Hand-over note after the visit to the pool equipment maker

The customer makes pool fittings on its own lines and sells through pool shops. It wants a corded four-wheel robotic pool cleaner to add to its range, with a poolside control unit, a floating cable and a wheeled caddy for storing and moving the set. Buyers are home owners in Australia. Volume is 20,000 sets a year. Final assembly runs on the customer's own line, and its dealers do repairs with ordinary hand tools.

**Use**
- Pools up to 12 by 6 m and 2 m deep. It cleans the floor, and the walls up to the waterline.
- The caddy stands beside the middle of a long side, at least 3.5 m back from the water.
- Travel at least 10 m/min. Pump at least 14 m³/h with a clean filter.
- Catch leaves and sand, and silt from 80 µm upward. Hold at least 3 litres, or 2 kg of wet debris.
- The owner empties the filter without turning the robot over.
- Drain covers stand up to 12 mm above the floor.

**Supply**
- 230 V mains with an AS/NZS 3112 plug. The robot is rated at 150 W.
- Nothing above 30 V d.c. in the water.
- Start, stop and status at the poolside, readable by someone standing, and by phone.

**Handling**
- One person lifts the robot: 12 kg dry at most. The whole set without its cable: 16 kg at most.
- The parked set rolls over grass and paving, passes a 700 mm gate and stays under 1.1 m high. The robot must drain while parked and stay put when the caddy is tipped and rolled.

**Environment**
- Chlorinated or salt water, full sun and rain. The control unit lives outdoors.

Choice of processes and suppliers is open.

---

**What the pool asks of the robot**

The longest cable run is 3.5 m to the water, 8.5 m to a far corner, 2 m down and 0.8 m up to the control unit: 14.8 m. I take 18 m of cable, which leaves 3 m for curls.

In water the robot must be nearly weightless to climb. At the waterline it can come half out, so I size the drive for its whole dry weight, about 10 kg or 98 N. At a wheel radius of 103 mm that is 5 N m per side.

**1. Four driven wheels, steered by speed**

With only the rear wheels driven, the free front wheels meet a wall and get only a horizontal push from it. Nothing lifts the nose. So each side has one gearmotor, and a toothed belt ties its front wheel to its rear one. Different speeds on the two sides steer it.

**2. The last reduction sits inside the wheel**

A 70 rpm gearmotor straight on a 206 mm wheel gives 45 m/min and only 1.7 / 0.103 = 16.5 N per side. A slower gearhead would fix that, but wheel shocks would then bend the shaft in its seal. Instead a 24-tooth pinion drives 90 internal teeth in the wheel, 3.75:1.

- Speed: 70 / 3.75 = 18.7 rpm, or 12 m/min.
- Torque: 1.7 × 3.75 = 6.4 N m, about 5.7 after losses, against 5 needed. The 0.7 left over also has to turn the brush, at 0.7 / 5 = 0.14 N m; if its drag proves higher, the fins must be thinner.
- Pinion tooth: 71 N over 12.4 mm of face at module 2 gives about 8 MPa, low for acetal.
- The wheel runs on its own 11.9 mm stainless axle in two acetal bushes, wetted by the pool. A 500 N knock 20.5 mm beyond the outer bush bends the axle to 62 MPa.

The HTD 5M belt has 148 teeth, 740 mm. Two 36-tooth pulleys 275 mm apart need 730, and an idler on an eccentric hub takes up the rest.

**3. A brush without a motor**

A brush at wheel speed would have a tip speed of 0.10 m/s, half the travel speed, and would drag. A separate motor needs another seal. An 18-tooth pinion in each front wheel's ring turns its brush half five times as fast as the wheel, with 0.51 m/s at the tip. It turns the same way as the wheel, so it throws dirt back to the slot behind it. The fins reach 1.3 mm below the tyres.

**4. One pump for suction and grip**

An outside pump would need a suction hose. An axial impeller in the robot draws water through the filter and throws it out at the upper rear, and the jet presses the wheels down.

- Impeller: 66 mm across, pitch 42 mm, 2,800 rpm. Without slip it would move 1.96 m/s × 3,107 mm² = 22 m³/h. I expect about 17.
- Torque: about 0.2 N m expected, 0.25 rated.
- Jet: 4.7 l/s through 3,700 mm² gives 6 N. The 22° rearward lean splits it into 5.6 N of grip and 2.2 N of push up the wall.
- Foam floats leave the robot an estimated 5 N heavy, so climbing needs (5 − 2.2) / 5.6, a friction of 0.5. Hollow wheels and brushes flood, so they trap little air.

**5. One dry box, three shafts**

Both gearmotors, the pump motor and the main board share one box of glass-filled PP. Three separate housings would need three lids and leads between them. Each shaft has a lip seal. The lid closes on a 3 mm cord in a 2.3 mm groove, a 23% squeeze, under ten screws. The pump motor loses about 100 − 73 = 27 W, which an aluminium plate spreads over the water-cooled roof.

**6. A filter that lifts out of the top**

A door in the belly would mean turning 10 kg over. Here a sprung latch frees the lid, and the canister lifts out by a bow handle. A coarse basket with 150 µm mesh sits in a fine one of 60 µm. The coarse one holds about 191 × 133 × 145 mm, 3.6 litres after its inlet.

The whole tub is on the suction side, so the hood's shelf, a foam tape, a lip at the intake and a shutter over each drive shaft keep leaks past the filter small. Three ribs 24 mm high stiffen the floor against a blocked filter.

**7. Parked on its tail**

Lying flat, the robot takes 481 mm of the caddy's depth. Standing on its tail it takes about 350 mm, lean included, and it drains through holes there. Its rear wheels stand in wells 22 mm deep, and its belly leans 19° toward the post.

Tipping the caddy takes about 98 N × 0.15 m = 15 N m, which puts 14 MPa into the 32 × 1.5 mm aluminium post. Wheels of 196 mm roll over grass.

**8. Mains stay on the caddy**

The control unit holds an isolated 28 V supply of 7.1 A; the robot's 150 W takes 5.4 A. A 30 V supply would break the limit in the water whenever it ran above its nominal. This one keeps within 3%, so 28 × 1.03 = 28.8 V at most, and the motors are wound for 28 V. The unit's face is tilted 42° at about 800 mm height, with four keys and lamps; a Wi-Fi module for the phone sits under the key board, its antenna toward the edge. The floating cable has a swivel against twist, and a clamp under the hood takes its pull.

**Making it at 20,000 a year**

- ASA, moulded: chassis, covers, hood, lid and robot handle, for sun. Walls 2.5 to 3 mm with 0.6° of draft; slides form the chassis's side walls.
- Acetal, moulded: wheels, pinions, pulleys and bushes, which run wet without grease.
- PP, moulded: baskets, intake, brush cores and most of the caddy. Glass-filled PP: motor box and impeller.
- PC-ABS V0, moulded: control unit shells, round mains parts.
- TPU tyres, TPE brush mats, pressed silicone seals, die-cut flaps and mesh.
- Aluminium: stamped heat plates, bent post. Stainless: headed and ground axles.
- Bought: motors, belts, shaft seals, power supply, Wi-Fi module, sockets, glands, swivel, cables, screws.

**Assembly**

1. Fit seals and gearmotors in the box; fit plate, pump motor and board to its lid. Leads are long enough to plug in with the lid beside the box. Close it; add impeller and flow guide.
2. Put comb, intake and motor block into the chassis, then shutters, floats and tape.
3. Bring the brush up from below; fit handle and drain flaps.
4. On each side: bushes, axles, rear pulley, idler hub, slack belt, front pulley, idler roller, side cover, pinions, wheels.
5. Fit the bottom panel, plug in cable and lamp, lower the hood, then add grille, canister and lid.
6. Build the control unit and caddy, and stand the robot in it.

**Service**

A wheel comes off with one screw, and the brush mat unhooks in place. The motor block's screws lie behind the side covers, so changing a motor means taking off hood, wheels, pinions, covers, belts and shutters, and renewing the foam tape. I accept that, since it leaves no mounting screws of the box to reach inside the tub.

**Check against the brief**

| Target | Verdict |
|---|---|
| Pool size and 3.5 m distance | Met: 14.8 of 18 m |
| Floor and walls | To be tested, since the guard and the cable may cost some flow: climbing needs friction of 0.5 at 17 m³/h, but (5 − 2) / 5 = 0.6 at 16; if the tyres slip, it needs more float |
| 10 m/min | To be tested: 12 needs the full 28 V at the motors, and the cable takes some; its core size is still to be worked out |
| 14 m³/h | To be tested: about 17 expected |
| 80 µm | To be tested: the mesh is 60 µm, but small leaks pass round it |
| 3 litres | Met: 3.6 litres |
| 2 kg of wet debris | To be tested on handle and catches |
| Filter emptied upright | Met: the canister lifts out of the top |
| 12 mm drain covers | To be tested: 15 mm under the panel's screw heads, but the brush's fins must fold into the 3.4 mm between cover and mat |
| 230 V, 150 W, 30 V in water | Met: 28 V and 3% more make 28.8 V at most |
| Poolside and phone control | Keys: met, four at about 800 mm; lamps: to be tested for reading in full sun, standing; phone: to be tested, for the Wi-Fi module's range and the app |
| Robot 12 kg, set 16 kg | Estimated 10 and 14.2; to be weighed |
| 700 mm gate, 1.1 m high | Met: about 490 mm over the hanging coil; 967 mm |
| Drains and stays put when parked | Drains through two 4 mm holes; rolling on rough ground to be tested |
| Hand tools | Met: cross-head screwdrivers, spanners and a 3 mm hexagon key |
| Chlorine, salt, sun, rain | To be tested: strong chlorine attacks acetal, and sun ages PC-ABS and PP, which need UV-stabilised grades. How hot the sealed control unit gets in the sun, with 150 / 0.94 − 150 = 10 W of its own, isn't worked out yet |

Weak spots still open:
- The lid has no interlock. With the canister out, only the pump's inlet guard keeps fingers from the impeller, and the power must be off first. A lid switch that stops the pump isn't in the model yet, and has to be added before release. With 20 bars the guard would have gaps of about 10 mm, which a child's finger can pass. It has 40, which leaves gaps of 12.4 / 2 − 2.2 = 4 mm; they may cost some flow, so the pump has to be tested with them.
- The power key is the only stop at the poolside, and gearbox drag is the wheels' only brake. The impeller has only water and friction to slow it, so its run-on must be measured.
- A hand leaning on the open lid acts 200 mm from the hinge against stops about 20 mm from it, so the pins see roughly ten times the force. The strength of these 5.2 mm ASA pins must be calculated, and the stops moved further out if it falls short.
- If only the front wheels grip, the 9 mm belt carries 5.7 / 0.0287 = 199 N. That needs a life test, and first a check against the belt maker's rating; if that is lower, belt and pulleys must be wider.

design.py (build123d, millimetres) builds the pieces and their assembly, and ends with product, the parts list, where each made piece names the folder of its shop programs. Its other words: bodies: what moves as one, the first standing still; joins: how the copies of a body hold; joints: a tree, each at 0 in the pose drawn; stops: copies that meet at the end of a range; couples: gears, screws, belts and cables; cables: drawn only; order: each copy with the way it comes from, and how far; show: about six seconds of the product at work; limbs: a latch, tab or flap that bends as part of its piece; yearly: how many are made in a year; spec: the ratings, loads, sizes and flows of such a product; drives: what moves each axis; tools: tool points with their payload. Part 1 of 4:

FILE: design.py
"""Corded four-wheel pool cleaning robot, standing on its tail in its caddy, with control unit and floating cable."""
import functools
import math

from build123d import *


# Moulding
SLOPE = 0.0105  # draft, 0.6 degrees
WALL = 3  # chassis and motor box
SHELL = 2.5  # covers
BOSS, PILOT, CLEAR = 8.6, 3.3, 4.6  # for a 4.2 thread-forming screw
SMALL_BOSS, SMALL_PILOT, SMALL_CLEAR = 6.2, 2.3, 3.2  # for a 2.9 thread-forming screw
LEAD_IN, VENT = 0.6, 2.5  # chamfer at a fit; hole that lets the air out of a hollow

# The robot's frame: origin in the middle of the front axle, X to its left, Y rearward, Z up when it stands on its wheels.
LEAN = 19  # toward the post
FRONT_AXLE_AT = (0, 100, 435)
WHEEL_R, WHEELBASE = 103, 275
FRONT_SPIN, REAR_SPIN = 45, 25

# Gearing
MODULE, BACKLASH = 2, 0.4
RING_TEETH, DRIVE_TEETH, BRUSH_TEETH = 90, 24, 18
DRIVE_ANGLE, BRUSH_ANGLE = 188, 226  # from +Y toward +Z, about the rear and the front axle
GEAR_FACE, RING_DEPTH = 12.6, 13.8
BELT_PITCH, BELT_WIDTH, BELT_TEETH, PULLEY_TEETH = 5, 9, 148, 36  # HTD 5M
BELT_LAND, BELT_BACK = 0.57, 1.17  # inside and outside the pitch line
BELT_TOOTH = [(0.58, 1.94), (1.07, 1.61), (1.44, 0.97), (1.8, 0)]  # half a tooth: along the belt, depth
IDLER_PEG, IDLER_HEX, IDLER_TURN = (110, 8.2), 11, 7.5  # Y and Z, flats and turn of the hexagon that carries the belt's idler
IDLER_D, IDLER_JOURNAL, IDLER_THROW = 30, 23, 3  # the hub's twelve settings take up 3.2 of belt

# Faces along an axle, from the middle of the robot outward
SIDE_X, AXLE_BOSS_X, COVER_X, COVER_BOSS_X, WHEEL_X, AXLE_END_X, HUBCAP_X = 145, 149, 167, 171, 169, 200, 212
BUSH_LENGTH, BUSH_FLANGE, BUSH_D, BUSH_FLANGE_D = 7, 1.5, 16, 21
PULLEY_X, PULLEY_WIDTH = 150.7, 11.6
PINION_X = 168.8
AXLE_D, PULLEY_HEX, WHEEL_HEX, WHEEL_HEX_LENGTH = 11.9, 14, 10, 15
AXLE_STUB = 8.6  # inner journal
WHEEL_SCREW, WHEEL_TAP_DEPTH = 5, 13
RIM_R, FLANGE_R, FLANGE_WIDTH = 95.8, 99, 2
POCKETS, POCKET_CIRCLE_R = 3, 51
POCKET_FACE = [(35.5, 3), (33, 0), (29, -11), (25, -15), (17.5, -15), (15, -18), (14, -23.6)]  # radius, height; the last is the floor
POCKET_BACK = [(37.5, 1), (35, -1.2), (31, -12.2), (26, -17.2), (18.6, -17.2), (17, -19), (16, -25.8)]
HUB_RECESS = (27, 7)  # the rounded triangle between the pockets: reach and radius of its corners
WHEEL_FLOOD = (6, 84.5, 6)  # holes through the web: diameter, radius, number
TREAD_BLOCKS, TREAD_DEPTH, TREAD_GROOVE = 48, 1.8, 6

# Chassis
BELLY, RIM, NOSE_Y, NOSE_Z = -82, 60, -28, 2
TAIL_LOW, TAIL_HIGH = (296, 10), (372, 30)  # Y and corner radius at belly and rim
INNER_X, INNER_SLOPE = 141.4, 0.0095  # inside of the side walls at the floor
FLANK = [(-96, -82, 81), (212, -82, 8), (236, -42, 10), (317, -42, 41), (317, 42, 41), (262, 42, 12), (228, 104, 18), (-96, 94, 93)]  # Y, Z, corner radius
SAIL = [(137.5, -14, 14), (215, 100, 12), (100, 94, 12)]  # the fairing between the wheels
SAIL_FOOT, SAIL_TOP = (135, 167), (215, 184)  # Y, X of its face
COVER_SCREWS, COVER_SEAT_X = [(-68, 22), (20, 72), (60, -58), (188, -58), (231, 48)], 157
COVER_SOCKETS, COVER_SEAM_Y = [(COVER_SCREWS[-1], 0), (COVER_SCREWS[0], 0.5)], 136  # the two bosses that locate a cover, and its play along Y on each
BELLY_SCREW_X, BELLY_SCREWS = 159, (5, 115)
HOOD_TAB_X, HOOD_TABS = 154.5, (62, 170, 300)
SHUTTER_HALF, SEAM_TAPE_Z, WEEP_AT = 7.5, 52.5, (50, 360)
SLOT = (131, 15.5, 56, 8)  # intake: half width, front, rear, corner radius
SUPPORT_SCREW_Y = 11.5
INTAKE_FLANGE = (135, 8.2, 63, 8)
INTAKE_SCREWS, INTAKE_SEAT = [(-70, 72), (70, 72)], -68
PANEL = [(-154, 78, 20), (154, 78, 20), (153, 212, 200), (141, 297, 8), (-141, 297, 8), (-153, 212, 200)]
PANEL_SCREWS = [(-139.5, 92), (139.5, 92), (-131, 284), (131, 284)]
SCOOP_PITCH, SCOOP_R, SCOOP_FROM, SCOOP_TO, SCOOP_DEPTH = 29, 12, 150, 272, 9
PANEL_OPENING = (48, SCOOP_FROM - 10, SCOOP_TO + 17, 8)  # in the floor, for the scoops
FLOOR_RIBS, FLOOR_RIB, FLOOR_RIB_HEIGHT, EDGE_RIB_HEIGHT = (83, 104, 130), 2.2, 24, 10  # across the floor and along the opening
DRAIN_Y, DRAIN_Z, DRAIN_X = 260, -51, 153  # the drain flap's clamp
DRAIN_SLOTS, DRAIN_PITCH, DRAIN_BAR = 5, 9, 1.6  # the grid that carries the flap against the pump's suction
SADDLE_X = 137.6  # ribs that locate the motor box
STRIP_PITCH, FLAP = 36, 1.5
FLOATS, FLOAT_Z = [(-97, 325), (97, 325)], 12
SIDE_FLOAT_X, SIDE_FLOAT_Y, SIDE_FLOAT_HALF, SIDE_FLOAT_Z = (117, 127, 134), 89, 79, (-40, 51, 82)  # flooded, they leave it about 5 N heavy in water, 2 N of it on the front axle

# Front handle
HANDLE = [(170, -58, 9), (150, -8, 9), (128, -24, 9), (117, -60, 22), (70, -81, 70)]  # outline of its left half, from the outer end round to the inner edge
HANDLE_BOW = (90, -103, 120)
HANDLE_LOW, HANDLE_SEAM, HANDLE_TOP, HANDLE_END = 46, 60, 72, 142.5
HANDLE_SCREWS = [(-124, -67), (-75, -88.5), (75, -88.5), (124, -67)]
HANDLE_FIXINGS, HANDLE_FIX_Z = (-54, -41), 52.5
HANDLE_VENT, HANDLE_DRAIN = (100, -82), (134, -34)

# Brush
BRUSH_R, MAT_R, CORE_R, FINS, FIN = 52.5, 35.8, 32, 24, 1.6  # the fins reach 1.3 below the tyres
MAT_SEAM, MAT_GAP = 11, 1.6  # the seam lies so many teeth of the pinion past its mesh
MAT_HOOK, MAT_BARB, MAT_HOOK_END, MAT_HOOK_R = 2.4, 1.2, 16, 25.6  # along both edges; they stop short of the ends
BRUSH_FLOOD = (8, 24.8, 6)  # holes in both ends: diameter, radius, number
BRUSH_OUTER_X, BRUSH_INNER_X, SUPPORT_X = 139.5, 9.4, 6.4
BRUSH_PIN_D, BRUSH_PIN_LENGTH, BRUSH_COLLAR = 8, 40, 2.7
BRUSH_HEX, BRUSH_JOURNAL, BRUSH_SHANK = 9.8, 12, 48
SUPPORT = [(-80, -84.6, 31), (3.6, -84.6, 3), (3.2, -42, 20), (-14, -16, 6), (-80, -22, 30)]
TONGUE = (-19, -13)

# Hood, lid and outlet
HOOD_Z, HOOD_HEIGHT, HOOD_X, HOOD_FRONT, HOOD_REAR = 57, 110, 142.2, -24.4, 366.4
HOOD_SHOULDERS = (58, 140, 200)  # how far the side, the front and the tail curve in
HOOD_ROWS = [(0, 6, 27), (15, 22, 36), (30, 36, 44), (45, 44, 50), (60, 46, 50), (74, 38, 40), (88, 22, 22)]  # angle up the shoulder, front and rear corner radius
WELL, SHELF = (118, -4, 190, 24), 86
HINGE_Y, HINGE_Z, HINGE_R, HINGE_FLOOR, HINGE_PIN, TONGUE_X, HINGE_SCREW_X = 199, 160, 5.5, 153.5, 5.2, 22, 38
LID_OPEN, LID_REST_X, LID_REST = 100, 20, [(156, 207.7, 243), (180, 209.55, 214)]  # the fins that the open lid leans on: Z, front, rear
WINDOW, LID_RIB_X, LID_RIB_Z = (72, 40, 160, 28), 90, 150
LATCH_X, LATCH_Y, LATCH_LEAF, LATCH_SCREW_Y, LATCH_SWING = 13, -7, 1.6, -13.8, 7
LID_TAB_LOW, LID_TAB_TOP = 108.5, 111.3
LID_LIP, LID_LIP_Z = (25, 55, -16, 10, 6), 113.5  # a finger lip on each side of the latch: from and to in X and in Y, corner radius
RELIEF_Y, RELIEF_Z, HOOD_VENT = 229, 165, (58, 207)
ANCHOR_X, ANCHOR_Z, ANCHOR_PITCH, ANCHOR_BAR, ANCHOR_GRIP = 42, 122, 22, 3.5, 1.2  # the cable's clamp, and how far it squeezes the jacket
LAMP_Y, LAMP_SCREW_X, LAMP_LEAD_X, LAMP_BOARD, LAMP_BOARD_Z = 180, 46, -28, (74, 11), 9
OUTLET_W, OUTLET_R = 173, 50.5

# Canister
MOUTH, THROAT, INTAKE_Z, THROAT_Z, NECK_Z = (128, 17, 55, 8), (86, 27, 53, 6), -77.3, -56, -44
BASKET_WALL, BASKET_SLOPE, BASKET_TOP, MESH = 2, 0.021, 104, 0.5
FINE, FINE_Z = (103, 11, 159, 10), -48
COARSE, COARSE_Z, COARSE_FOOT = (96, 18, 152, 8), -43.5, -45.7
MESH_LOW, MESH_HIGH = -39, 84
CHIMNEY_Z, INLET_CLAMP_X, INLET_CLAMP_Y = -29, 45, 59.5
CATCH_Z, CATCH_BARB, CATCH_LEAF, CATCH_LIP = 92, 1.2, 1.3, 9
GRIP_HALF, GRIP_TOP, GRIP_BAR, GRIP_WIDTH = 68, 148, 11, 22

# Motor block. Its frame: origin on the drive axis, z along the pump's axis.
PUMP_LEAN, PUMP_Y = 22, 24
BOX_X, BOX_FRONT, BOX_REAR, BOX_FLOOR, BOX_RIM, BOX_ROOF = 129.5, -39.8, 65.8, -39, 38, 75
BOX_FLANGE, BOX_SEAL, SEAL_CORD, GROOVE = (137, -53, 79, 8), (131.6, -41.8, 67.8, 9), 3, (4, 2.3)
BOX_SCREWS = [(x, y) for x in (-120, -60, 0, 60, 120) for y in (-48.6, 74.6)]
BOX_MOUNTS = [(44, 0), (-25, 21)]
DRIVE_SHAFT_END, DRIVE_FLATS, MOTOR_TAB = 181, 7.5, (-27, 7)
GEARMOTOR_X, GEARMOTOR_D, GEARMOTOR_LENGTH, DRIVE_SHAFT_D, MOTOR_BOLT_R = 125.6, 63, 87, 10, 22
MOTOR_PAD_X, DRIVE_SEAL_X = 130.2, 129.8
PUMP_D, PUMP_LENGTH, PUMP_SHAFT_D, PUMP_PILOT, PUMP_COLLAR = 66, 92, 8, 22, 26
PLATE, PAD, BOARD = 2, 1.5, 1.6
WASHER_GRIP = 0.8  # a rubber washer, squeezed from 1
BONDED_BORE, BONDED_WEB, BONDED_D, BONDED_RING = 4.9, 6.4, 8.6, 1  # M4 bonded seal: the screw seats on its steel ring
MAIN_BOARD, MAIN_BOARD_AT, MAIN_BOARD_HOLES = (84, 90), (80, 13), (36, 25)
MAIN_PLUGS = {"right": (-30, 39), "supply": (-10, 39), "pump": (7, 39), "left": (28, 39), "lamp": (-14, -39), "sensor": (14, -39)}  # on the board
PLUG_TURN, LAMP_PLUG_TURN, DESICCANT = -32, -140, (40, 30, 9)
SOCKET_AT, SENSOR_AT, LAMP_SOCKET_AT = (-88, -15), (-108, 40), (-78, 44)
IMPELLER_Z, IMPELLER_R, IMPELLER_HUB_R, IMPELLER_HEIGHT, BLADES, BLADE_WRAP, BLADE = 100, 33, 10, 21, 3, 114, 2.4
BLADE_PITCH = 42  # right-handed: about 17 m3/h and 0.2 N m at 2800 rpm
GUIDE_Z, GUIDE_TOP, GUIDE_R, GUIDE_FEET_R, GUIDE_FEET, VANES, GUARD_BARS = 94, 168, 34.4, 47.5, (0, 180, 270), 5, 40

# Caddy. The base's frame: origin on the axle, z along the post.
CADDY_WHEEL_R, CADDY_RIM_R, CADDY_TYRE, CADDY_TRACK_X, CADDY_RIBS = 98, 76, 36, 178, 60
CADDY_SPIN = 30
CADDY_WEB = 8  # the spokes' inner face, from the tyre's middle
CADDY_AXLE_D, CADDY_HUB_X, CADDY_HUB_END = 10, 148.5, 188
POST_LEAN, POST_D, POST_WALL, POST_Y, POST_FOOT, POST_BEND_R = 12, 32, 1.5, 32, -12, 150
SOCKET_D, SOCKET_ROOT, SOCKET_TOP, POST_BOLT_Z = 39.6, 28, 48, 36
SOCKET_BLEND = [(6, 100, 43), (21, 52, 33), (26, 31, 25.5), (30, 21.5, 21)]  # the deck swells up to the socket: z, half width, half length
KEEL_X, KEEL_Z, DECK_RIBS, CROSS_RIBS = 12, -30, (66, 104), (14.5, 49.5)  # under the deck
DECK_X, CRADLE_X, CHEEK_X = 142, 228, 216
DECK = [(-66, -80, 0), (-43, 15, 14), (12, 24, 120), (78, 17, 50), (150, -78, 0), (150, -170, 0), (-66, -170, 0)]
CRADLE = [(90, -170, 0), (102, -50, 10), (150, -50, 8), (170, -71, 0), (215, -71, 0), (270, -84, 12), (279, -170, 0)]
CHEEK = [(116, -170, 0), (126, -66, 22), (150, -45, 30), (204, -43, 120), (252, -58, 50), (275, -88, 30), (278, -170, 0)]
SKIRT = [(-80, -22), (40, -34), (98, -74), (128, -76), (158, None), (250, None), (290, -140)]  # lower edge; None stands on the floor
REST_NOSE, REST_STOP = (22, -66.5), (11, BELLY)  # where the post's rest bears on the robot: Y, Z
REST_SCREWS = (312, 345)  # along the post

# Control unit. Its frame: origin in the middle of the keypad, z out of the face.
UNIT_AT, UNIT_TILT, FULLNESS, FAR_FULLNESS = (0, 41, 802), 42, 3, 3.8
UNIT_TOP = [(-43, 100, 103), (-30, 99, 101.5), (-17, 96, 97.5), (-7, 91, 91.5), (0, 85, 84)]  # z, half width, half length
UNIT_BACK = [(-56, 100, 103), (-69, 97.5, 100.5), (-82, 91.5, 95), (-92, 83, 87)]
OVERLAY, OVERLAY_SHEET = (82, 80), 0.5
DISPLAY, DISPLAY_SHEET = (41, 31), 1.5
KEYS = [(-57, 0, 7.5, 7.5), (57, 0, 7.5, 7.5), (0, -31, 11, 7.5), (0, 22, 8, 5)]  # x, y, half sizes
LAMPS, DISPLAY_LAMPS = [(-19, 36), (0, 38), (19, 36)], [(-17, -4), (0, -4), (17, -4)]
KEY_BOARD, KEY_BOARD_Z, SWITCH_HEIGHT = (150, 104), -11.7, 5.05
KEY_BOARD_SCREWS = [(x, y) for x in range(-70, 71, 35) for y in (-47, 47)] + [(-71, 0), (71, 0)]  # all round the key mat's rim
KEY_PLUGS = {"supply": (17.5, -46), "output": (52.5, -46)}  # under the board
RADIO, RADIO_AT = (18, 25.5, 3.1), (-52.5, 38)  # the Wi-Fi module, under the board too
UNIT_SCREWS, UNIT_SEAM = [(x, y) for x in (-48, 48) for y in (-63, 63)], -32
UNIT_FIXINGS = [(-30, 48), (30, 48)]
SUPPLY, SUPPLY_HOLES, SUPPLY_Z = (127, 76), (58, 32.5), -81
SPREADER, SPREADER_TONGUE, GAP_PAD = (75, 41), (22, 78), (50, 27)  # half sizes
PORT_X, PORT_Z, OUTPUT_Y, MAINS_Y, PORT_DRAFT = 86, -73, -25, 25, 1
BREATHER_AT, BREATHER_HOLE, BREATHER_D, BREATHER_SHEET = (33, 72), 6, 14, 0.3  # in the floor, beyond the tray and facing the ground
TRAY, TRAY_BACK, POST_DEPTH, POST_END = [(-93, -103, 72), (93, -103, 72), (93, 61, 10), (-93, 61, 10)], -115, -126, 35
POST_SCREWS, SADDLES = (-35, 12), (-62, -12, 28)
LOOP_X, LOOP_RAIL, LOOP_TOP, LOOP_BAR, LOOP_WALL, LOOP_SHIFT = 77, 17, 967, 24, 2.8, 1.25
LOOP_SIDE = [(167, 897, 40), (102, 946, 8), (106, 975, 0), (126, 975, 0), (146, 946, 20), (197, 905, 50), (197, 743, 30)]  # y, z, radius
LOOP_SCREWS = [(x, y) for x in (-68, 68) for y in (-36, 42)]
HORN_END, HORN_DEPTH, HORN_SLEEVE = 185, 28, 9.6
SQUEEZE = 0.8  # of the key mat, and of the band at each rim

# Cables
FLOAT_CABLE_D, MAINS_D = 9, 7
COIL_SHAPE = [(0.44, 0.11), (0.85, 0.4), (1, 0.68), (0.68, 0.94)]  # one side of a hanging turn, as shares of its reach and its drop
COIL = [(146, -100, 330, 108, 0), (160, -150, 350, 118, 0), (172, -172, 385, 128, 0), (196, -190, 410, 138, 0), (214, -222, 430, 148, 0), (226, -250, 455, 158, 0),
        (152, -180, 365, 113, 1), (184, -205, 400, 123, 1), (205, -238, 440, 133, 1), (190, -160, 420, 143, 1), (176, -214, 380, 153, 1),
        (166, -166, 345, 118, 2), (200, -196, 390, 128, 2), (230, -205, 340, 140, 2.5)]  # 18 m of cable: reach right and left, drop, place on the horn, layer
COIL_LEAN = 0.24
SWIVEL_D, SWIVEL_LENGTH, SWIVEL_AT, SWIVEL_DIP = 22, 46, (84, 250, 793), 30
OUTPUT_LEAD = [(96, 128, 690), (62, 136, 650), (-22, 138, 610), (-82, 190, 625)]
MAINS_LEAD = [(-134, 122, 757), (-112, 182, 738), (-45, 204, 755), (0, 207, 768), (75, 213, 737), (124, 215, 659), (115, 215, 572), (62, 215, 535), (16, 215, 562), (-14, 215, 630),
              (-55, 228, 690), (-110, 290, 630), (-175, 370, 420), (-245, 400, 160), (-270, 415, 40)]
MAINS_PLUG_AT = (-285, 465, 17)  # on the floor
ROBOT_LEAD = (138, 280, 745)
# Slack that lets the hood be lifted, and the motor box's lid be laid aside, with everything plugged in
HOOD_LOOP = [(76, 229, 125), (98, 238, 121), (107, 260, 115), (98, 282, 108), (76, 291, 102), (54, 282, 97), (45, 260, 95), (44, 243, 96), (34, 219, 100), (10, 209, 104), (-30, 208, 103)]  # in the robot's frame
LAMP_LOOP = [(-118, 256, 84), (-123, 228, 104), (-124, 203, 94), (-120, 187, 72), (-99, 178, 63), (-70, 178, 63), (-44, 180, 64), (-32, 180, 70)]
LEFT_LOOP = [(113, -12, 41), (112, 22, 38), (110, 44, 22), (98, 47, -6), (74, 47, -8), (60, 44, 20), (58, 22, 38), (52, -8, 37)]  # in the motor block's frame
RIGHT_LOOP = [(34, -29, 32), (-20, -30, 30), (-62, -24, 36), (-98, -12, 37), (-108, 14, 37), (-88, 30, 37), (-62, 20, 37), (-46, -4, 34)]

UP, DOWN = (0, 0, 1), (0, 0, -1)
SIDES = (1, -1)  # the robot's left, then its right


def polar(r, angle):
    return r * math.cos(math.radians(angle)), r * math.sin(math.radians(angle))


FLOOR = BELLY + WALL
DRIVE_Y, DRIVE_Z = (a + b for a, b in zip((WHEELBASE, 0), polar((RING_TEETH - DRIVE_TEETH) * MODULE / 2, DRIVE_ANGLE)))
BRUSH_Y, BRUSH_Z = polar((RING_TEETH - BRUSH_TEETH) * MODULE / 2, BRUSH_ANGLE)
ROBOT = Pos(FRONT_AXLE_AT) * Rot(LEAN - 90, 0, 0)
BLOCK = Pos(0, DRIVE_Y, DRIVE_Z) * Rot(-PUMP_LEAN, 0, 0)  # in the robot's frame
PUMP = BLOCK * Pos(0, PUMP_Y, 0)
BASE = Pos(0, 0, CADDY_WHEEL_R) * Rot(POST_LEAN, 0, 0)
UNIT = Pos(UNIT_AT) * Rot(UNIT_TILT, 0, 0)
UNIT_FLOOR = UNIT_BACK[-1][0] + SHELL
CEILING = BOX_ROOF - WALL  # underside of the motor box's roof
PUMP_FACE = CEILING - PLATE
PUMP_SHAFT_END = IMPELLER_Z + IMPELLER_HEIGHT - WALL - PUMP_FACE
MAIN_BOARD_SCREWS = [(MAIN_BOARD_AT[0] + i * MAIN_BOARD_HOLES[0], MAIN_BOARD_AT[1] + j * MAIN_BOARD_HOLES[1]) for i in SIDES for j in SIDES]
GEARMOTOR_BOLTS = [polar(MOTOR_BOLT_R, angle) for angle in (0, 120, 240)]
PUMP_BOLTS = [polar(MOTOR_BOLT_R, angle) for angle in (45, 135, 225, 315)]
CANISTER_Y = (FINE[1] + FINE[2]) / 2
SHUTTER_Z = DRIVE_Z + DRIVE_SHAFT_D / 2 + 1.5
IDLER_Y, IDLER_Z = (a + b for a, b in zip(IDLER_PEG, polar(IDLER_THROW, IDLER_TURN)))
IDLER_END_X = COVER_X - SHELL - 0.3
BELT_X = PULLEY_X + (PULLEY_WIDTH - BELT_WIDTH) / 2


# Sketches and features that many pieces share


def spot(frame, *point):
    """A point of that frame, as seen from outside it."""
    return (frame * Pos(*point)).position


def heading(frame, *way):
    return spot(frame, *way) - frame.position


def oblong(x0, x1, y0, y1, r=0):
    return [(x0, y0, r), (x1, y0, r), (x1, y1, r), (x0, y1, r)]


def centred(half, y0, y1, r=0):
    return oblong(-half, half, y0, y1, r)


def hexagon(flats):
    return [(*polar(flats / math.sqrt(3), 60 * k), 0) for k in range(6)]


def outline(corners, inset=0):
    """A closed wire through corners (x, y, radius), moved inward by inset."""
    points = [Vector(c[0], c[1]) for c in corners]
    sense = math.copysign(1, sum(a.cross(b).Z for a, b in zip(points, points[1:] + points[:1])))
    ends = []
    for k, point in enumerate(points):
        come, go = (point - points[k - 1]).normalized(), (points[(k + 1) % len(points)] - point).normalized()
        turn = math.atan2(come.cross(go).Z, come.dot(go))
        corner = point + Vector(UP).cross(come + go) * (sense * inset / (1 + come.dot(go)))
        radius = corners[k][2] if len(corners[k]) > 2 else 0
        reach = max(radius - inset * math.copysign(1, turn * sense), 0.3) * math.tan(abs(turn) / 2) if radius else 0
        ends.append((corner - come * reach, come, corner + go * reach))
    edges = []
    for (start, come, end), following in zip(ends, ends[1:] + ends[:1]):
        if start != end:
            edges.append(Edge.make_tangent_arc(start, come, end))
        edges.append(Edge.make_line(end, following[0]))
    return Wire(edges)


def sketch(corners, z=0, inset=0, on=Plane.XY):
    return on.offset(z) * Face(outline(corners, inset))


def section(points):
    """Half a section (radius, height, corner radius), to be revolved about Z."""
    return sketch(points, on=Plane.XZ)


def turned(points):
    return Solid.revolve(section(points), 360, Axis.Z)


def block(corners, z0, z1, inset=0, on=Plane.XY, slope=SLOPE):
    """An outline drawn from z0 to z1, narrowing by the draft as it goes."""
    if not slope:
        return Solid.extrude(sketch(corners, z0, inset, on), on.z_dir * (z1 - z0))
    return Solid.make_loft([on.offset(z) * outline(corners, inset + abs(z - z0) * slope) for z in (z0, z1)], ruled=True)


def prism(corners, z0, z1, inset=0, on=Plane.XY):
    return block(corners, z0, z1, inset, on, 0)


def peg(at, d, length, way=UP, slope=SLOPE):
    """A boss or a cored hole: d across where it starts, narrowing by the draft."""
    return Solid.make_cone(d / 2, d / 2 - length * slope, length, Plane(at, z_dir=way))


def pin(at, d, length, way=UP):
    return Solid.make_cylinder(d / 2, length, Plane(at, z_dir=way))


def pilot(at, d, length, way=UP):
    """A deep hole for a thread-forming screw: drafted, and d across half way down."""
    return peg(at, d + length * SLOPE, length, way)


def lead_in(at, d, way, slope=1):
    """The chamfer at the mouth of a bore that runs that way."""
    return peg(at, d + 2 * LEAD_IN * slope, 1.5 * LEAD_IN, way, slope)


def hexagon_lead_in(flats, z, way):
    return block(hexagon(flats + 2 * LEAD_IN), z, z + 1.5 * LEAD_IN * way, slope=1)


def flood_holes(holes, z0, z1):
    d, radius, count = holes
    return around(pin((radius, 0, z0), d, z1 - z0), count)


def cut(*solids):
    add(list(solids), mode=Mode.SUBTRACT)


def trim(solid):
    add(solid, mode=Mode.INTERSECT)


def both(*solids):
    """Features of the left side, and their images on the right."""
    return [*solids, *(solid.mirror(Plane.YZ) for solid in solids)]


def around(solid, count, start=0):
    return [solid.rotate(Axis.Z, start + 360 * k / count) for k in range(count)]


def rounded_over(solid, axis, end, radius):
    """The solid with the edges of its first (0) or last (-1) face along the axis rounded."""
    return solid.fillet(radius, solid.faces().sort_by(axis)[end].edges())


def gear(teeth, z0, z1, internal=False):
    """Involute teeth, drafted from z0 to z1, a tooth on +x, chamfered at the end that enters; internal: the room that a ring's teeth leave."""
    pitch, pressure = teeth * MODULE / 2, math.radians(20)
    base = pitch * math.cos(pressure)
    involute = lambda r: math.tan(a := math.acos(min(base / r, 1))) - a
    wires = []
    for z, eased in ((z0, -0.5), (z0 + 1, 0), (z1, 0)) if internal else ((z0, 0), (z1 - 1, 0), (z1, 0.4)):
        thin = abs(z - z0) * SLOPE + eased
        root, tip = (pitch + MODULE * k - thin for k in ((-0.8, 1.25) if internal else (-1.25, 1)))
        width = math.pi * MODULE / 2 + BACKLASH / 2 * (1 if internal else -1)
        half = lambda r: math.degrees(width / 2 / pitch + involute(pitch) - involute(r) - thin * 1.1 / r)
        low, edges = max(root, base), []
        for k in range(teeth):
            at = lambda r, side, tooth=k: Vector(*polar(r, 360 * tooth / teeth + side * half(r)), z)
            rise = [Edge.make_line(at(root, -1), at(low, -1))] if low > root else []
            fall = [Edge.make_line(at(low, 1), at(root, 1))] if low > root else []
            edges += [*rise, Edge.make_three_point_arc(at(low, -1), at(pitch, -1), at(tip, -1)), Edge.make_line(at(tip, -1), at(tip, 1)),
                      Edge.make_three_point_arc(at(tip, 1), at(pitch, 1), at(low, 1)), *fall, Edge.make_line(at(root, 1), at(root, -1, k + 1))]
        wires.append(Wire(edges))
    return Solid.make_loft(wires, ruled=True)


def flatted(d, z0, z1, slope=0):
    """A shaft or bore with a flat 1 deep on +x."""
    wires = []
    for z in (z0, z1):
        r = d / 2 - abs(z - z0) * slope
        y = math.sqrt(r * r - (r - 1) ** 2)
        wires.append(Wire([Edge.make_three_point_arc((r - 1, y, z), (-r, 0, z), (r - 1, -y, z)), Edge.make_line((r - 1, -y, z), (r - 1, y, z))]))
    return Solid.make_loft(wires, ruled=True)


# Chassis and covers


def inner_x(z):
    return INNER_X + (z - FLOOR) * INNER_SLOPE


def between_walls(grow=0, cheeks=False):
    """The room between the side walls; cheeks: ahead of the tub, where it opens downward too."""
    low = [(inner_x(NOSE_Z) + (NOSE_Z + 130) * INNER_SLOPE, -130), (inner_x(NOSE_Z), NOSE_Z)] if cheeks else [(inner_x(-130), -130)]
    half = [(x + grow, z) for x, z in (*low, (inner_x(200), 200))]
    return prism(half + [(-x, z) for x, z in half[::-1]], -420, 160, on=Plane.XZ)


def brush_well(inset=0):
    """All that lies ahead of the tub's front wall, which wraps the brush."""
    lean = SLOPE * 200 * (1 - 2 * inset / WALL)
    return prism([(5.2, -130), (4, -29, 45), (NOSE_Y, NOSE_Z), (NOSE_Y + inset * 0.2 + lean, 202), (-150, 202), (-150, -130)], -160, 160, -inset, Plane.YZ)


def tub(inset, top):
    """The tub's plan, drawn up from the belly along its sloping tail."""
    rise = RIM - BELLY
    steep = math.hypot(rise, TAIL_HIGH[0] - TAIL_LOW[0]) / rise
    wires = []
    for z in (BELLY + inset if inset else BELLY - 1, top):
        share = (z - BELLY) / rise
        tail, r = (low + (high - low) * share for low, high in zip(TAIL_LOW, TAIL_HIGH))
        half = SIDE_X + 0.1 - inset / WALL * (SIDE_X - inner_x(z))
        nose, tail = -12 - 38 * share, tail - inset * steep
        wires.append(Pos(0, 0, z) * outline([(-half, nose), (half, nose), (half, tail, r - inset), (-half, tail, r - inset)]))
    return Solid.make_loft(wires, ruled=True)


def tub_room(inset=WALL, top=RIM + 1):
    with BuildPart() as room:
        add(tub(inset, top))
        cut(brush_well(inset))
    return room.part


def block_mounts():
    return [tuple(spot(BLOCK, 0, y, z))[1:] for y, z in BOX_MOUNTS]


def saddles():
    """Ribs up the left wall: a fork takes the motor box's rear boss and a ledge its front one, before the screws go in."""
    (rear_y, rear_z), (front_y, front_z) = block_mounts()
    r = BOSS / 2 - 0.1

    def rib(y, top):
        draft = (top - FLOOR + 1) * SLOPE
        return block(oblong(SADDLE_X, inner_x(top) + draft + 0.3, y - 0.8 - draft, y + 0.8 + draft), FLOOR - 1, top)

    mouth = prism([(rear_y - r, rear_z + 3), (rear_y + r, rear_z + 3), (rear_y + r + 1.8, rear_z + 7), (rear_y - r - 1.8, rear_z + 7)], 130, SIDE_X, on=Plane.YZ)
    return [rib(front_y, front_z - r), rib(rear_y, rear_z - r), *(rib(rear_y + k * (r + 0.9), rear_z + 5) - mouth for k in SIDES)]


def floor_ribs():
    """They carry the floor against the pump's suction: three from wall to wall under the canister, and one along each side of the opening."""
    edge = PANEL_OPENING[0] + 2
    along = block(oblong(edge, edge + FLOOR_RIB, FLOOR_RIBS[-1], TAIL_HIGH[0]), FLOOR - 1, FLOOR + EDGE_RIB_HEIGHT) & tub(1, RIM)
    return [*(block(centred(INNER_X + 1, y - FLOOR_RIB / 2, y + FLOOR_RIB / 2), FLOOR - 1, FLOOR + FLOOR_RIB_HEIGHT) for y in FLOOR_RIBS), *both(along)]


def idler_peg(x0, x1):
    """The drafted hexagon on the left wall."""
    return across(1, 0, *IDLER_PEG, IDLER_TURN, Location()) * block(hexagon(IDLER_HEX), x0, x1)


def make_chassis():
    out, inward, side = (1, 0, 0), (-1, 0, 0), Plane.YZ
    root, slot = SIDE_X - 1, (DRAIN_PITCH - DRAIN_BAR) / 2
    slots = [DRAIN_Y + (k - DRAIN_SLOTS // 2) * DRAIN_PITCH for k in range(DRAIN_SLOTS)]
    with BuildPart() as chassis:
        add(tub(0, RIM))
        add(both(prism(FLANK, 138, SIDE_X + 1, on=side)))
        trim(prism(centred(SIDE_X, -200, 400), BELLY, 200))
        cut(tub_room() & between_walls(), brush_well() & between_walls(cheeks=True), prism(centred(150, -100, 280), RIM, 120) & between_walls())
        # inside: bosses for panel, intake and floats, and the floor's ribs
        add([peg((x, y, FLOOR - 1), BOSS, 13) for x, y in PANEL_SCREWS])
        add([peg((x, y, FLOOR - 1), BOSS, INTAKE_SEAT - FLOOR + 1) for x, y in INTAKE_SCREWS])
        add([peg((x, y, -30), BOSS + 0.6, FLOAT_Z + 30) & tub(1, RIM) for x, y in FLOATS])
        add(floor_ribs())
        # outside the walls: axle bosses, seats of the side cover, lugs and the drain's seat
        add(both(*(peg((root, y, 0), BUSH_D + 6, AXLE_BOSS_X - root, out) for y in (0, WHEELBASE)),
                 *(peg((root, y, z), BOSS, COVER_SEAT_X - root, out) for y, z in COVER_SCREWS),
                 *(block(oblong(y - 3.4, y + 3.4, FLOOR - 0.45, FLOOR + 12), root, BELLY_SCREW_X + 3.4, on=side) for y in BELLY_SCREWS),
                 *(block(oblong(y - 4.4, y + 4.4, HOOD_Z - 14, HOOD_Z + 0.1), root, HOOD_TAB_X + 4.4, on=side) for y in HOOD_TABS),
                 block(oblong(DRAIN_Y - 24, DRAIN_Y + 24, DRAIN_Z - 27, DRAIN_Z - 1, 4), root, DRAIN_X, on=side),
                 *(peg((root, DRAIN_Y + k * STRIP_PITCH / 2, DRAIN_Z), SMALL_BOSS + 1, DRAIN_X - root, out) for k in SIDES),
                 peg((root, *IDLER_PEG), 22, AXLE_BOSS_X - root, out) - peg((AXLE_BOSS_X, *IDLER_PEG), 18, 6, inward), idler_peg(root, IDLER_END_X)))
        cut(*both(*(peg((AXLE_BOSS_X, y, 0), BUSH_D, 12, inward) for y in (0, WHEELBASE)), peg((IDLER_END_X, *IDLER_PEG), 6.4, IDLER_END_X - SIDE_X, inward),
                  *(pin((COVER_SEAT_X, y, z), PILOT, 13, inward) for y, z in COVER_SCREWS),
                  *(pin((SIDE_X, y, z), CLEAR, 5, inward) for y, z in block_mounts() + [(y, HANDLE_FIX_Z) for y in HANDLE_FIXINGS]),
                  pin((SIDE_X, BRUSH_Y, BRUSH_Z), 13, 5, inward),
                  prism(oblong(DRIVE_Y - 6, DRIVE_Y + 6, DRIVE_Z - 6, 130, 5.9), 140, SIDE_X + 1, on=side),  # the drive shaft drops in here
                  prism(oblong(DRIVE_Y - SHUTTER_HALF, DRIVE_Y + SHUTTER_HALF, SHUTTER_Z, 130), 140, SIDE_X + 1, on=side),  # and a shutter after it
                  *(prism([(y - 7.3, HOOD_Z), (y + 7.3, HOOD_Z), (y + 8, 120), (y - 8, 120)], 140, 165, on=side) for y in HOOD_TABS),
                  *(block(oblong(y - slot, y + slot, DRAIN_Z - 24.5, DRAIN_Z - 4, 1.5), DRAIN_X, 140, on=side) for y in slots),
                  *(pin((DRAIN_X, DRAIN_Y + k * STRIP_PITCH / 2, DRAIN_Z), SMALL_PILOT, 9.8, inward) for k in SIDES)))
        cut(*both(*(pin((BELLY_SCREW_X, y, FLOOR - 1), SMALL_PILOT, 11) for y in BELLY_SCREWS),
                  *(block(oblong(SIDE_X + 1, BELLY_SCREW_X - 3, y - 1.4, y + 1.4), FLOOR - 1, FLOOR + 10) for y in BELLY_SCREWS),
                  *(pin((HOOD_TAB_X, y, HOOD_Z), PILOT, 12, DOWN) for y in HOOD_TABS),
                  *(block(oblong(SIDE_X + 0.5, HOOD_TAB_X - 3.8, y - 2.2, y + 2.2), HOOD_Z, HOOD_Z - 11.5) for y in HOOD_TABS)))
        # underside: intake slot with its seam line, opening under the panel, screw holes
        cut(prism(centred(*SLOT), BELLY - 1, FLOOR + 1), prism(centred(*PANEL_OPENING), BELLY - 1, FLOOR + 1),
            prism(centred(*SLOT), BELLY - 1, BELLY + 0.5, -9.5) - prism(centred(*SLOT), BELLY - 2, BELLY + 1, -8.3),
            prism(oblong(-2.2, 2.2, TONGUE[0] - 0.3, TONGUE[1] + 0.3), -20, NOSE_Z),
            pin((0, SUPPORT_SCREW_Y, BELLY), SMALL_CLEAR, 4), *(pin((x, y, BELLY), PILOT, 12.5) for x, y in PANEL_SCREWS),
            *(pin((x, y, INTAKE_SEAT), PILOT, 12, DOWN) for x, y in INTAKE_SCREWS), *(pilot((x, y, FLOAT_Z), PILOT, 30, DOWN) for x, y in FLOATS))
        cut(*both(pin((*WEEP_AT, 28), 4, 22)))  # the tail drains when it stands in the caddy
        add(both(*saddles()))
    return chassis.part


def make_shutter():
    """Slides down the side wall over the drive shaft, so that the pump draws through the filter alone; origin at the shaft's Y."""
    top, lip, low, half, outside = RIM - 1.5, SEAM_TAPE_Z - 0.2, SHUTTER_Z, SHUTTER_HALF - 0.2, SIDE_X + 1.7
    web = [(inner_x(low) - 1.7, low), (outside, low), (outside, top), (inner_x(top), top), (inner_x(lip), lip), (inner_x(lip) - 1.7, lip)]
    lips = [oblong(SIDE_X + 0.2, outside - 0.1, low + 0.1, top - 0.1),
            [(inner_x(low) - 1.6, low + 0.1), (inner_x(low) - 0.2, low + 0.1), (inner_x(lip) - 0.2, lip - 0.1), (inner_x(lip) - 1.6, lip - 0.1)]]
    with BuildPart() as shutter:
        add([block(web, 0, k * half, on=Plane.XZ) for k in SIDES])
        add([prism(corners, -half - 2.2, half + 2.2, on=Plane.XZ) for corners in lips])
    return shutter.part


def make_seam_tape():
    """Round the inside of the tub, drawn as it sits: the hood's rim has pressed its 6 mm down by a quarter."""
    with BuildPart() as tape:
        add(tub_room() & between_walls())
        trim(prism(centred(150, -100, 400), SEAM_TAPE_Z, HOOD_Z))
        cut(tub_room(WALL + 4.5))
    return tape.part


def cover_fairing(inset):
    (y0, x0), (y1, x1) = SAIL_FOOT, SAIL_TOP
    slant = [(x0 - inset + (y - y0) * (x1 - x0) / (y1 - y0), y) for y in (90, 230)] + [(150, 230), (150, 90)]
    return rounded_over(block(SAIL, COVER_X - 15, 200, inset - 0.4, Plane.YZ, 0.05) & prism(slant, -40, 120), Axis.X, -1, 3.5 - inset)


def cover_body(inset):
    """The left side cover's outer form, with the fairing and the wells for its screws."""
    with BuildPart() as body:
        add(rounded_over(block(FLANK, SIDE_X - inset, COVER_X - inset, inset, Plane.YZ), Axis.X, -1, 4 - inset))
        add(cover_fairing(inset))
        cut(*(peg((COVER_SEAT_X + SHELL - inset, y, z), 10 + 2 * inset, 12, (1, 0, 0), -2 * SLOPE) for y, z in COVER_SCREWS))
    return body.part


def cover_socket(y, z, play):
    """A collar that slips over a boss of the chassis with 0.1 of clearance, and so lines up the bushes."""
    r, mouth = BOSS / 2 - (COVER_SEAT_X - SIDE_X + 1) * SLOPE + 0.05, COVER_SEAT_X - 4
    bore = oblong(y - r - play, y + r + play, z - r, z + r, r - 0.05)
    return block(bore, COVER_SEAT_X + 1, mouth, -2.1, Plane.YZ) - block(bore, COVER_SEAT_X, mouth, on=Plane.YZ, slope=-SLOPE) - block(bore, mouth, mouth + 1.5 * LEAD_IN, -LEAD_IN, Plane.YZ, 1)


def cover_bushes():
    """Y, Z of the bushes that go in from outside: the drive shaft's and the brush's."""
    return [(DRIVE_Y, DRIVE_Z), (BRUSH_Y, BRUSH_Z)]


def cover_notches():
    """The hood's tabs and their screws pass here, so that the hood comes off alone."""
    return [block(oblong(y - 7.8, y + 7.8, 70, 125), SIDE_X - 1, HOOD_TAB_X + 6, on=Plane.YZ) for y in HOOD_TABS[:2]]


@functools.cache
def make_left_cover():
    out, inward = (1, 0, 0), (-1, 0, 0)
    inner_face = COVER_BOSS_X - BUSH_LENGTH
    with BuildPart() as cover:
        add(cover_body(0))
        cut(cover_body(SHELL))
        add([peg((inner_face, y, 0), BUSH_D + 6, BUSH_LENGTH, out) for y in (0, WHEELBASE)])
        add([peg((COVER_X - 1, y, z), BUSH_D + 5, BUSH_LENGTH - 1, inward) for y, z in cover_bushes()])
        add([cover_socket(y, z, play) for (y, z), play in COVER_SOCKETS])
        add(peg((COVER_X - 1, *IDLER_PEG), 6.1, 6, inward) + peg((COVER_X - 7, *IDLER_PEG), 5.97, 1, inward, 0.6))  # carries the outer end of the idler's peg
        cut(peg((COVER_X - 8, *IDLER_PEG), 2.6, 8 - SHELL, out), prism(oblong(COVER_SEAM_Y - 0.6, COVER_SEAM_Y + 0.6, BELLY + 5, -4), COVER_X - 0.5, COVER_X + 0.01, on=Plane.YZ) - cover_fairing(0))
        cut(*(peg((inner_face, y, 0), BUSH_D, BUSH_LENGTH + 1, out) for y in (0, WHEELBASE)),
            *(peg((COVER_X, y, z), BUSH_D, BUSH_LENGTH + 1, inward) for y, z in cover_bushes()),
            *(pin((COVER_SEAT_X - 1, y, z), CLEAR, 5, out) for y, z in COVER_SCREWS),
            *(pin((BELLY_SCREW_X, y, BELLY - 1), SMALL_CLEAR, 5) for y in BELLY_SCREWS), *cover_notches())
    return cover.part


def make_right_cover():
    with BuildPart() as cover:
        add(make_left_cover().mirror(Plane.YZ))
    return cover.part


def scoops(grow):
    """Three channels that deepen toward the panel's rear edge."""
    length, r = SCOOP_TO - SCOOP_FROM, SCOOP_R + grow
    capsule = turned([(0, -20), (r, -20), (r, length + r, r - 0.5), (0, length + r)])
    start = BELLY - SHELL - SCOOP_R
    return [Plane((k * SCOOP_PITCH, SCOOP_FROM, start), x_dir=(0, 0, -1), z_dir=(0, length, SCOOP_DEPTH)) * capsule for k in (-1, 0, 1)]


def make_panel():
    face = BELLY - SHELL
    with BuildPart() as panel:
        add(scoops(SHELL - 0.3))
        trim(prism(centred(60, 100, 300), BELLY - 1, BELLY + 20))
        extrude(sketch(PANEL, face), amount=SHELL, dir=UP)
        cut(*scoops(0))
        cut(*(pin((x, y, face), CLEAR, SHELL) for x, y in PANEL_SCREWS), *both(prism([(80, 84), (81.2, 84), (87.2, 292), (86, 292)], face - 1, face + 0.5)))
    return panel.part


def handle_body(seam, face, radius, inset):
    """One half of the carrying handle, from its seam to its rounded face."""
    half = [HANDLE_BOW, *HANDLE]
    plan = half + [(-x, y, r) for x, y, r in half[::-1]]
    way = math.copysign(1, face - seam)
    with BuildPart() as body:
        add(rounded_over(block(plan, seam - way * inset, face - way * inset, inset, slope=0.03), Axis.Z, 0 if way < 0 else -1, radius - inset))
        trim(block(centred(HANDLE_END, -120, NOSE_Y - 0.5), seam - way * 3, face + way, inset))
    return body.part


def make_handle():
    with BuildPart() as handle:
        add(handle_body(HANDLE_SEAM, HANDLE_LOW, 4, 0))
        cut(handle_body(HANDLE_SEAM, HANDLE_LOW, 4, SHELL))
        add([peg((x, y, HANDLE_LOW + 1), 10.4, 5.5) for x, y in HANDLE_SCREWS])
        add(both(*(block(oblong(130, HANDLE_END - 1, y - 3.8, y + 3.8), HANDLE_LOW + 1, HANDLE_FIX_Z + 3.8) for y in HANDLE_FIXINGS)))
        cut(*(peg((x, y, HANDLE_LOW), 6.4, 4) for x, y in HANDLE_SCREWS), *(pin((x, y, HANDLE_LOW), SMALL_CLEAR, 8) for x, y in HANDLE_SCREWS),
            *both(*(pin((HANDLE_END, y, HANDLE_FIX_Z), PILOT, 11.4, (-1, 0, 0)) for y in HANDLE_FIXINGS), pin((*HANDLE_DRAIN, HANDLE_LOW), VENT, SHELL)))
    return handle.part


def make_handle_cap():
    foot = HANDLE_LOW + 6.5
    with BuildPart() as cap:
        add(handle_body(HANDLE_SEAM, HANDLE_TOP, 7, 0))
        cut(handle_body(HANDLE_SEAM, HANDLE_TOP, 7, SHELL))
        add([peg((x, y, HANDLE_TOP - 1.5), SMALL_BOSS, HANDLE_TOP - 1.5 - foot, DOWN) for x, y in HANDLE_SCREWS])
        cut(*(pilot((x, y, foot), SMALL_PILOT, HANDLE_TOP - SHELL - foot) for x, y in HANDLE_SCREWS), *both(pin((*HANDLE_VENT, HANDLE_TOP), VENT, SHELL + 1, DOWN)))
    return cap.part


# Hood, lid and outlet


@functools.cache
def dome(inset):
    """The hood's skin, lofted through plan sections that climb its shoulders."""
    plans = []
    for angle, front_r, rear_r in HOOD_ROWS:
        level, rise = polar(1, angle)
        z = HOOD_Z + (HOOD_HEIGHT - inset) * rise
        side, front, rear = (shoulder * (1 - level) + inset * level + 0.02 * (z - HOOD_Z) for shoulder in HOOD_SHOULDERS)
        x, y0, y1, r0, r1 = HOOD_X - side, HOOD_FRONT + front, HOOD_REAR - rear, front_r - inset * level, rear_r - inset * level
        plans.append(Pos(0, 0, z) * outline([(-x, y0, r0), (x, y0, r0), (x, y1, r1), (-x, y1, r1)]))
    return Solid.make_loft(plans)


def hood_body(inset):
    """The dome with its outlet nozzle and cable pad, less the canister's well and the hinge and latch pockets."""
    flare = math.tan(math.radians(PUMP_LEAN + 2))
    with BuildPart() as body:
        add(dome(inset))
        add(PUMP * peg((0, 0, OUTLET_W - inset), 2 * OUTLET_R - 1.3 * inset, 36 - inset, DOWN, -flare))
        add(peg((0, RELIEF_Y, RELIEF_Z - inset), 29 - 1.6 * inset, 12, DOWN, -0.2))
        cut(block(centred(*WELL), SHELF - inset, 175, -inset, slope=-SLOPE),
            block(centred(46, 180, HINGE_Y + HINGE_R + 0.9, 2), HINGE_FLOOR - inset, 175, -inset, slope=-SLOPE),
            block(centred(LATCH_X + 0.3, -30, 0), SHELF - inset, 130, -inset, slope=-SLOPE))
    return body.part


def outlet_hole():
    return Solid.extrude(Pos(0, 0, -8) * PUMP * Pos(0, 0, OUTLET_W - SHELL / 2) * Face(Wire.make_circle(GUIDE_R + 4.5)), Vector(0, 0, 16))


def anchor_screws():
    return [(ANCHOR_X, RELIEF_Y + k * ANCHOR_PITCH / 2) for k in SIDES]


def cable_anchor():
    """Two gusseted bosses under the roof, with a notched web between them; the clamp squeezes the cable into the notch."""
    roof, height = HOOD_Z + HOOD_HEIGHT, FLOAT_CABLE_D - ANCHOR_GRIP
    gussets = [Solid.make_loft([Pos(ANCHOR_X, y, z) * outline(oblong(-reach, reach, -half, half)) for z, reach, half in ((ANCHOR_Z + 2, 3.5, 0.7), (roof, 27, 1.2))], ruled=True)
               for _, y in anchor_screws()]
    with BuildPart() as anchor:
        add([*(peg((x, y, ANCHOR_Z), BOSS - 0.8, roof - ANCHOR_Z, slope=-SLOPE) for x, y in anchor_screws()), *gussets,
             block(oblong(ANCHOR_X - 1, ANCHOR_X + 1, RELIEF_Y - ANCHOR_PITCH / 2, RELIEF_Y + ANCHOR_PITCH / 2), ANCHOR_Z, roof, slope=-SLOPE)])
        trim(dome(SHELL / 2))
        cut(pin((ANCHOR_X - 3, RELIEF_Y, ANCHOR_Z + height - FLOAT_CABLE_D / 2), FLOAT_CABLE_D, 6, (1, 0, 0)),
            block(oblong(ANCHOR_X - 3, ANCHOR_X + 3, RELIEF_Y - FLOAT_CABLE_D / 2 - 0.1, RELIEF_Y + FLOAT_CABLE_D / 2 + 0.1), ANCHOR_Z, ANCHOR_Z + height - FLOAT_CABLE_D / 2, slope=0.02),
            *(peg((x, y, ANCHOR_Z), PILOT + 0.2, roof - ANCHOR_Z) for x, y in anchor_screws()))
    return anchor.part


def make_cable_clamp():
    """A ribbed bar that anchors the floating cable, so that neither gland nor plug takes its pull; origin on the hood's bosses."""
    half = ANCHOR_PITCH / 2 + 6
    with BuildPart() as clamp:
        add(block(centred(6.5, -half, half, 3), 0, -ANCHOR_BAR))
        add(both(block(oblong(4.6, 6.4, 3 - half, half - 3), 1 - ANCHOR_BAR, -ANCHOR_BAR - 3.5)))
        add(both(block(oblong(3.6, 6, -5, 5), 0, 1, slope=0.5)))  # two teeth kink the cable round the hood's web
        cut(*(pin((0, k * ANCHOR_PITCH / 2, 0), CLEAR, ANCHOR_BAR, DOWN) for k in SIDES))
    return clamp.part


def make_hood():
    under = SHELF - 1
    screws = [(0, LATCH_SCREW_Y, SHELF), *((k * LAMP_SCREW_X, LAMP_Y, SHELF) for k in SIDES), *((k * HINGE_SCREW_X, HINGE_Y, HINGE_FLOOR) for k in SIDES)]
    with BuildPart() as hood:
        add(hood_body(0))
        add(both(Solid.make_loft([Pos(LID_REST_X, 0, z) * outline(centred(half, front, rear)) for (z, front, rear), half in zip(LID_REST, (1.5, 1.2))], ruled=True)))
        cut(hood_body(SHELL))
        add(both(*(prism(oblong(HOOD_X - 1.5, HOOD_TAB_X + 5.5, y - 7, y + 7), HOOD_Z, HOOD_Z + WALL) for y in HOOD_TABS)))
        add([*(peg((x, y, z - 1), SMALL_BOSS, 10, DOWN) for x, y, z in screws), cable_anchor()])
        cut(prism(centred(*FINE), SHELF - 4, SHELF + 1, -4.2), outlet_hole(), pin((0, RELIEF_Y, RELIEF_Z - 4), 16.2, 5),
            block(centred(TONGUE_X + 1, -12, 0), LID_TAB_LOW, 130, slope=-SLOPE),  # the lid's tab rests here
            prism(oblong(LAMP_LEAD_X - 2.5, LAMP_LEAD_X + 2.5, FINE[2], LAMP_Y + 2.5, 2.4), under - 3, under + 2),  # the lamp's lead slips in here
            *(pin(at, SMALL_PILOT, 9, DOWN) for at in screws),
            *both(*(pin((HOOD_TAB_X, y, HOOD_Z), CLEAR, WALL) for y in HOOD_TABS), pin((*HOOD_VENT, RELIEF_Z + 2), VENT, 9, DOWN)))
    return hood.part

def make_lid():
    half, front, rear, r = WELL
    back, low, top = HINGE_Y + HINGE_R, HINGE_Z - HINGE_PIN / 2, HINGE_Z + HINGE_R
    with BuildPart() as lid:
        add(dome(0))
        cut(dome(SHELL))
        trim(prism(centred(half - 0.4, front + 1.4, rear - 1.1, r), 100, 175))
        cut(prism(centred(*WINDOW), 100, 175))
        add(block(centred(TONGUE_X - 0.3, 169, rear - 1.3), top, low))
        add(prism([(rear - 1.5, low), (back, low), (back, top, HINGE_R - 0.1), (rear - 1.5, top)], -30, 30, on=Plane.YZ) & block(centred(TONGUE_X, 180, 210), low - 0.5, top + 1))
        add(both(pin((TONGUE_X - 1, HINGE_Y, HINGE_Z), HINGE_PIN, 8, (1, 0, 0))))
        cut(*(block(oblong(x - 4, x + 4, 171, end), low - 1, top - skin, inset) for x in (-15, -5, 5, 15) for end, skin, inset in ((back - 2.6, 2.4, 0), (rear - 3, 1.5, 0.05))))  # five ribs stay
        ribs = [block(centred(LID_RIB_X, y - 0.9, y + 0.9), top + 1, foot) for y, foot in ((170, LID_RIB_Z), (rear - 2.4, low))]
        brace = [(TONGUE_X - 3, rear - 2), (TONGUE_X - 3, rear - 4.2), (LID_RIB_X - 1.8, 149.5), (LID_RIB_X - 1.8, 70), (LID_RIB_X, 70), (LID_RIB_X, 150.6)]
        add([rib & dome(SHELL / 2) for rib in (*ribs, *both(block(brace, top + 1.5, LID_RIB_Z + 0.3)))])  # ribs spread the hinge's load round the window
        add(both(block(oblong(86.9, 89.1, 40, 58), 155, BASKET_TOP + SHELL + 0.8) & dome(SHELL / 2)))  # these keep the canister on its shelf
        add(prism(centred(TONGUE_X, LATCH_Y + 1, 0.1), LID_TAB_LOW, LID_TAB_TOP))
        add(block(centred(TONGUE_X + 0.2, -2.4, 0.4), 122, LID_TAB_TOP - 1) & dome(SHELL / 2))
        add(both(block(oblong(*LID_LIP), LID_LIP_Z, LID_LIP_Z + SHELL) - dome(SHELL / 2)))  # a finger lifts the lid here
    return lid.part


def make_window():
    with BuildPart() as window:
        add(dome(SHELL + 0.1))
        cut(dome(SHELL + 2.3))
        trim(prism(centred(*WINDOW), 100, 175, -7))
    return window.part


def make_hinge_block():
    """Origin under its screw; the lid's pin enters from -x."""
    reach, height, axis = HINGE_SCREW_X - TONGUE_X - 0.4, 11, HINGE_Z - HINGE_FLOOR
    with BuildPart() as hinge:
        add(block(oblong(-reach, 6, -6, 6, 1.5), 0, height))
        cut(peg((0, 0, height), 7, height - SHELL, DOWN), pin((0, 0, 0), SMALL_CLEAR, height), pin((-reach, 0, axis), HINGE_PIN + 0.3, 8, (1, 0, 0)),
            block(oblong(2 - reach, -5.6, -3.8, 3.8), 0, 2.4))
    return hinge.part


def make_latch():
    """An upright leaf with a barb over the lid's tab and a thumb piece; two posts stop it at the end of its swing."""
    back = lambda z: LATCH_Y + (z - SHELF) * SLOPE
    barb, foot, top = LID_TAB_TOP + 0.1, SHELF + SHELL, 123
    profile = [(-18.6, SHELF), (back(SHELF), SHELF), (back(barb), barb), (LATCH_Y + 2.2, barb), (LATCH_Y + 2.2, barb + 0.6), (back(barb) + 0.1, barb + 4.5),
               (back(barb), top, 0.6), (back(top) - LATCH_LEAF, top, 0.6), (back(foot) - LATCH_LEAF, foot, 1), (-18.6, foot)]
    with BuildPart() as latch:
        extrude(sketch(profile, on=Plane.YZ), amount=LATCH_X + 1, both=True)
        trim(block(centred(LATCH_X, -20, 0), SHELF, top + 1))
        add(both(Solid.make_loft([Pos(9, 0, z) * outline(centred(half, y0, y1)) for z, half, y0, y1 in ((foot - 1, 1.4, -18.4, -11.2), (116, 1.1, -13.7, -11.5))], ruled=True)))
        cut(pin((0, LATCH_SCREW_Y, SHELF), SMALL_CLEAR, SHELL))
    return latch.part


def lamp_room():
    return centred(LAMP_BOARD[0] / 2 + 0.35, -LAMP_BOARD[1] / 2 - 0.35, LAMP_BOARD[1] / 2 + 0.35, 1)


def make_lamp_resin():
    """Poured behind the board; the lead's jacket runs 9 deep in it, up to the board."""
    with BuildPart() as resin:
        add(block(lamp_room(), 0, LAMP_BOARD_Z))
        cut(pin((LAMP_LEAD_X, 0, 0), 4, LAMP_BOARD_Z))
    return resin.part


def make_lamp_lens():
    """A clear trough, open below, in which the lamp board is potted."""
    room = lamp_room()
    with BuildPart() as lens:
        add(rounded_over(block(room, 0, LAMP_BOARD_Z + 7, -2), Axis.Z, -1, 2))
        extrude(sketch(centred(LAMP_SCREW_X + 4.5, -4.5, 4.5, 4.4)), amount=SHELL, dir=UP)
        cut(block(room, 0, LAMP_BOARD_Z + BOARD), block(room, LAMP_BOARD_Z, LAMP_BOARD_Z + 5, 1.1), *both(pin((LAMP_SCREW_X, 0, 0), SMALL_CLEAR, SHELL)))
    return lens.part


def make_grille():
    """Origin on the hood's nozzle."""
    foot = GUIDE_TOP - OUTLET_W
    with BuildPart() as grille:
        revolve(section([(GUIDE_R - 0.3, 0), (GUIDE_R - 0.2, SHELL), (OUTLET_R - 2, SHELL, 2), (OUTLET_R - 2, 0), (GUIDE_R + 2.6, 0), (GUIDE_R + 2.4, foot + 0.6), (GUIDE_R - 0.1, foot + 0.6)]), Axis.Z)
        add([turned([(r - 0.9, 0), (r + 0.9, 0), (r + 0.7, SHELL), (r - 0.7, SHELL)]) for r in (16.5, 25.5)])
        add(around(prism(oblong(5, GUIDE_R + 1, -0.9, 0.9), 0, SHELL), 2 * VANES))
        add(turned([(0, foot), (7.4, foot), (7.6, 0), (7.5, SHELL), (0, SHELL)]))
        cut(peg((0, 0, SHELL), 10, -foot, DOWN), pin((0, 0, foot), CLEAR, 5))
    return grille.part


def make_float():
    with BuildPart() as buoy:
        add(rounded_over(block(centred(35, -15, 15, 7), 0, 58, slope=0.026), Axis.Z, -1, 3))
        cut(peg((0, 0, 58), 16, 53, DOWN, 0.026), pin((0, 0, 0), CLEAR, 6))
    return buoy.part


def make_side_float():
    """Stuck to the side wall beside the canister; origin at its middle's Y."""
    (inside, parting, upper), (low, step, top) = SIDE_FLOAT_X, SIDE_FLOAT_Z
    with BuildPart() as buoy:
        add([block(centred(SIDE_FLOAT_HALF, low, top, 6), parting, x, on=Plane.YZ, slope=0.026) for x in (inside, upper)])
        add(block(centred(SIDE_FLOAT_HALF, low, step, 6), upper, SIDE_X, (upper - parting) * 0.026, Plane.YZ, 0.026))
        trim(between_walls())
    return buoy.part
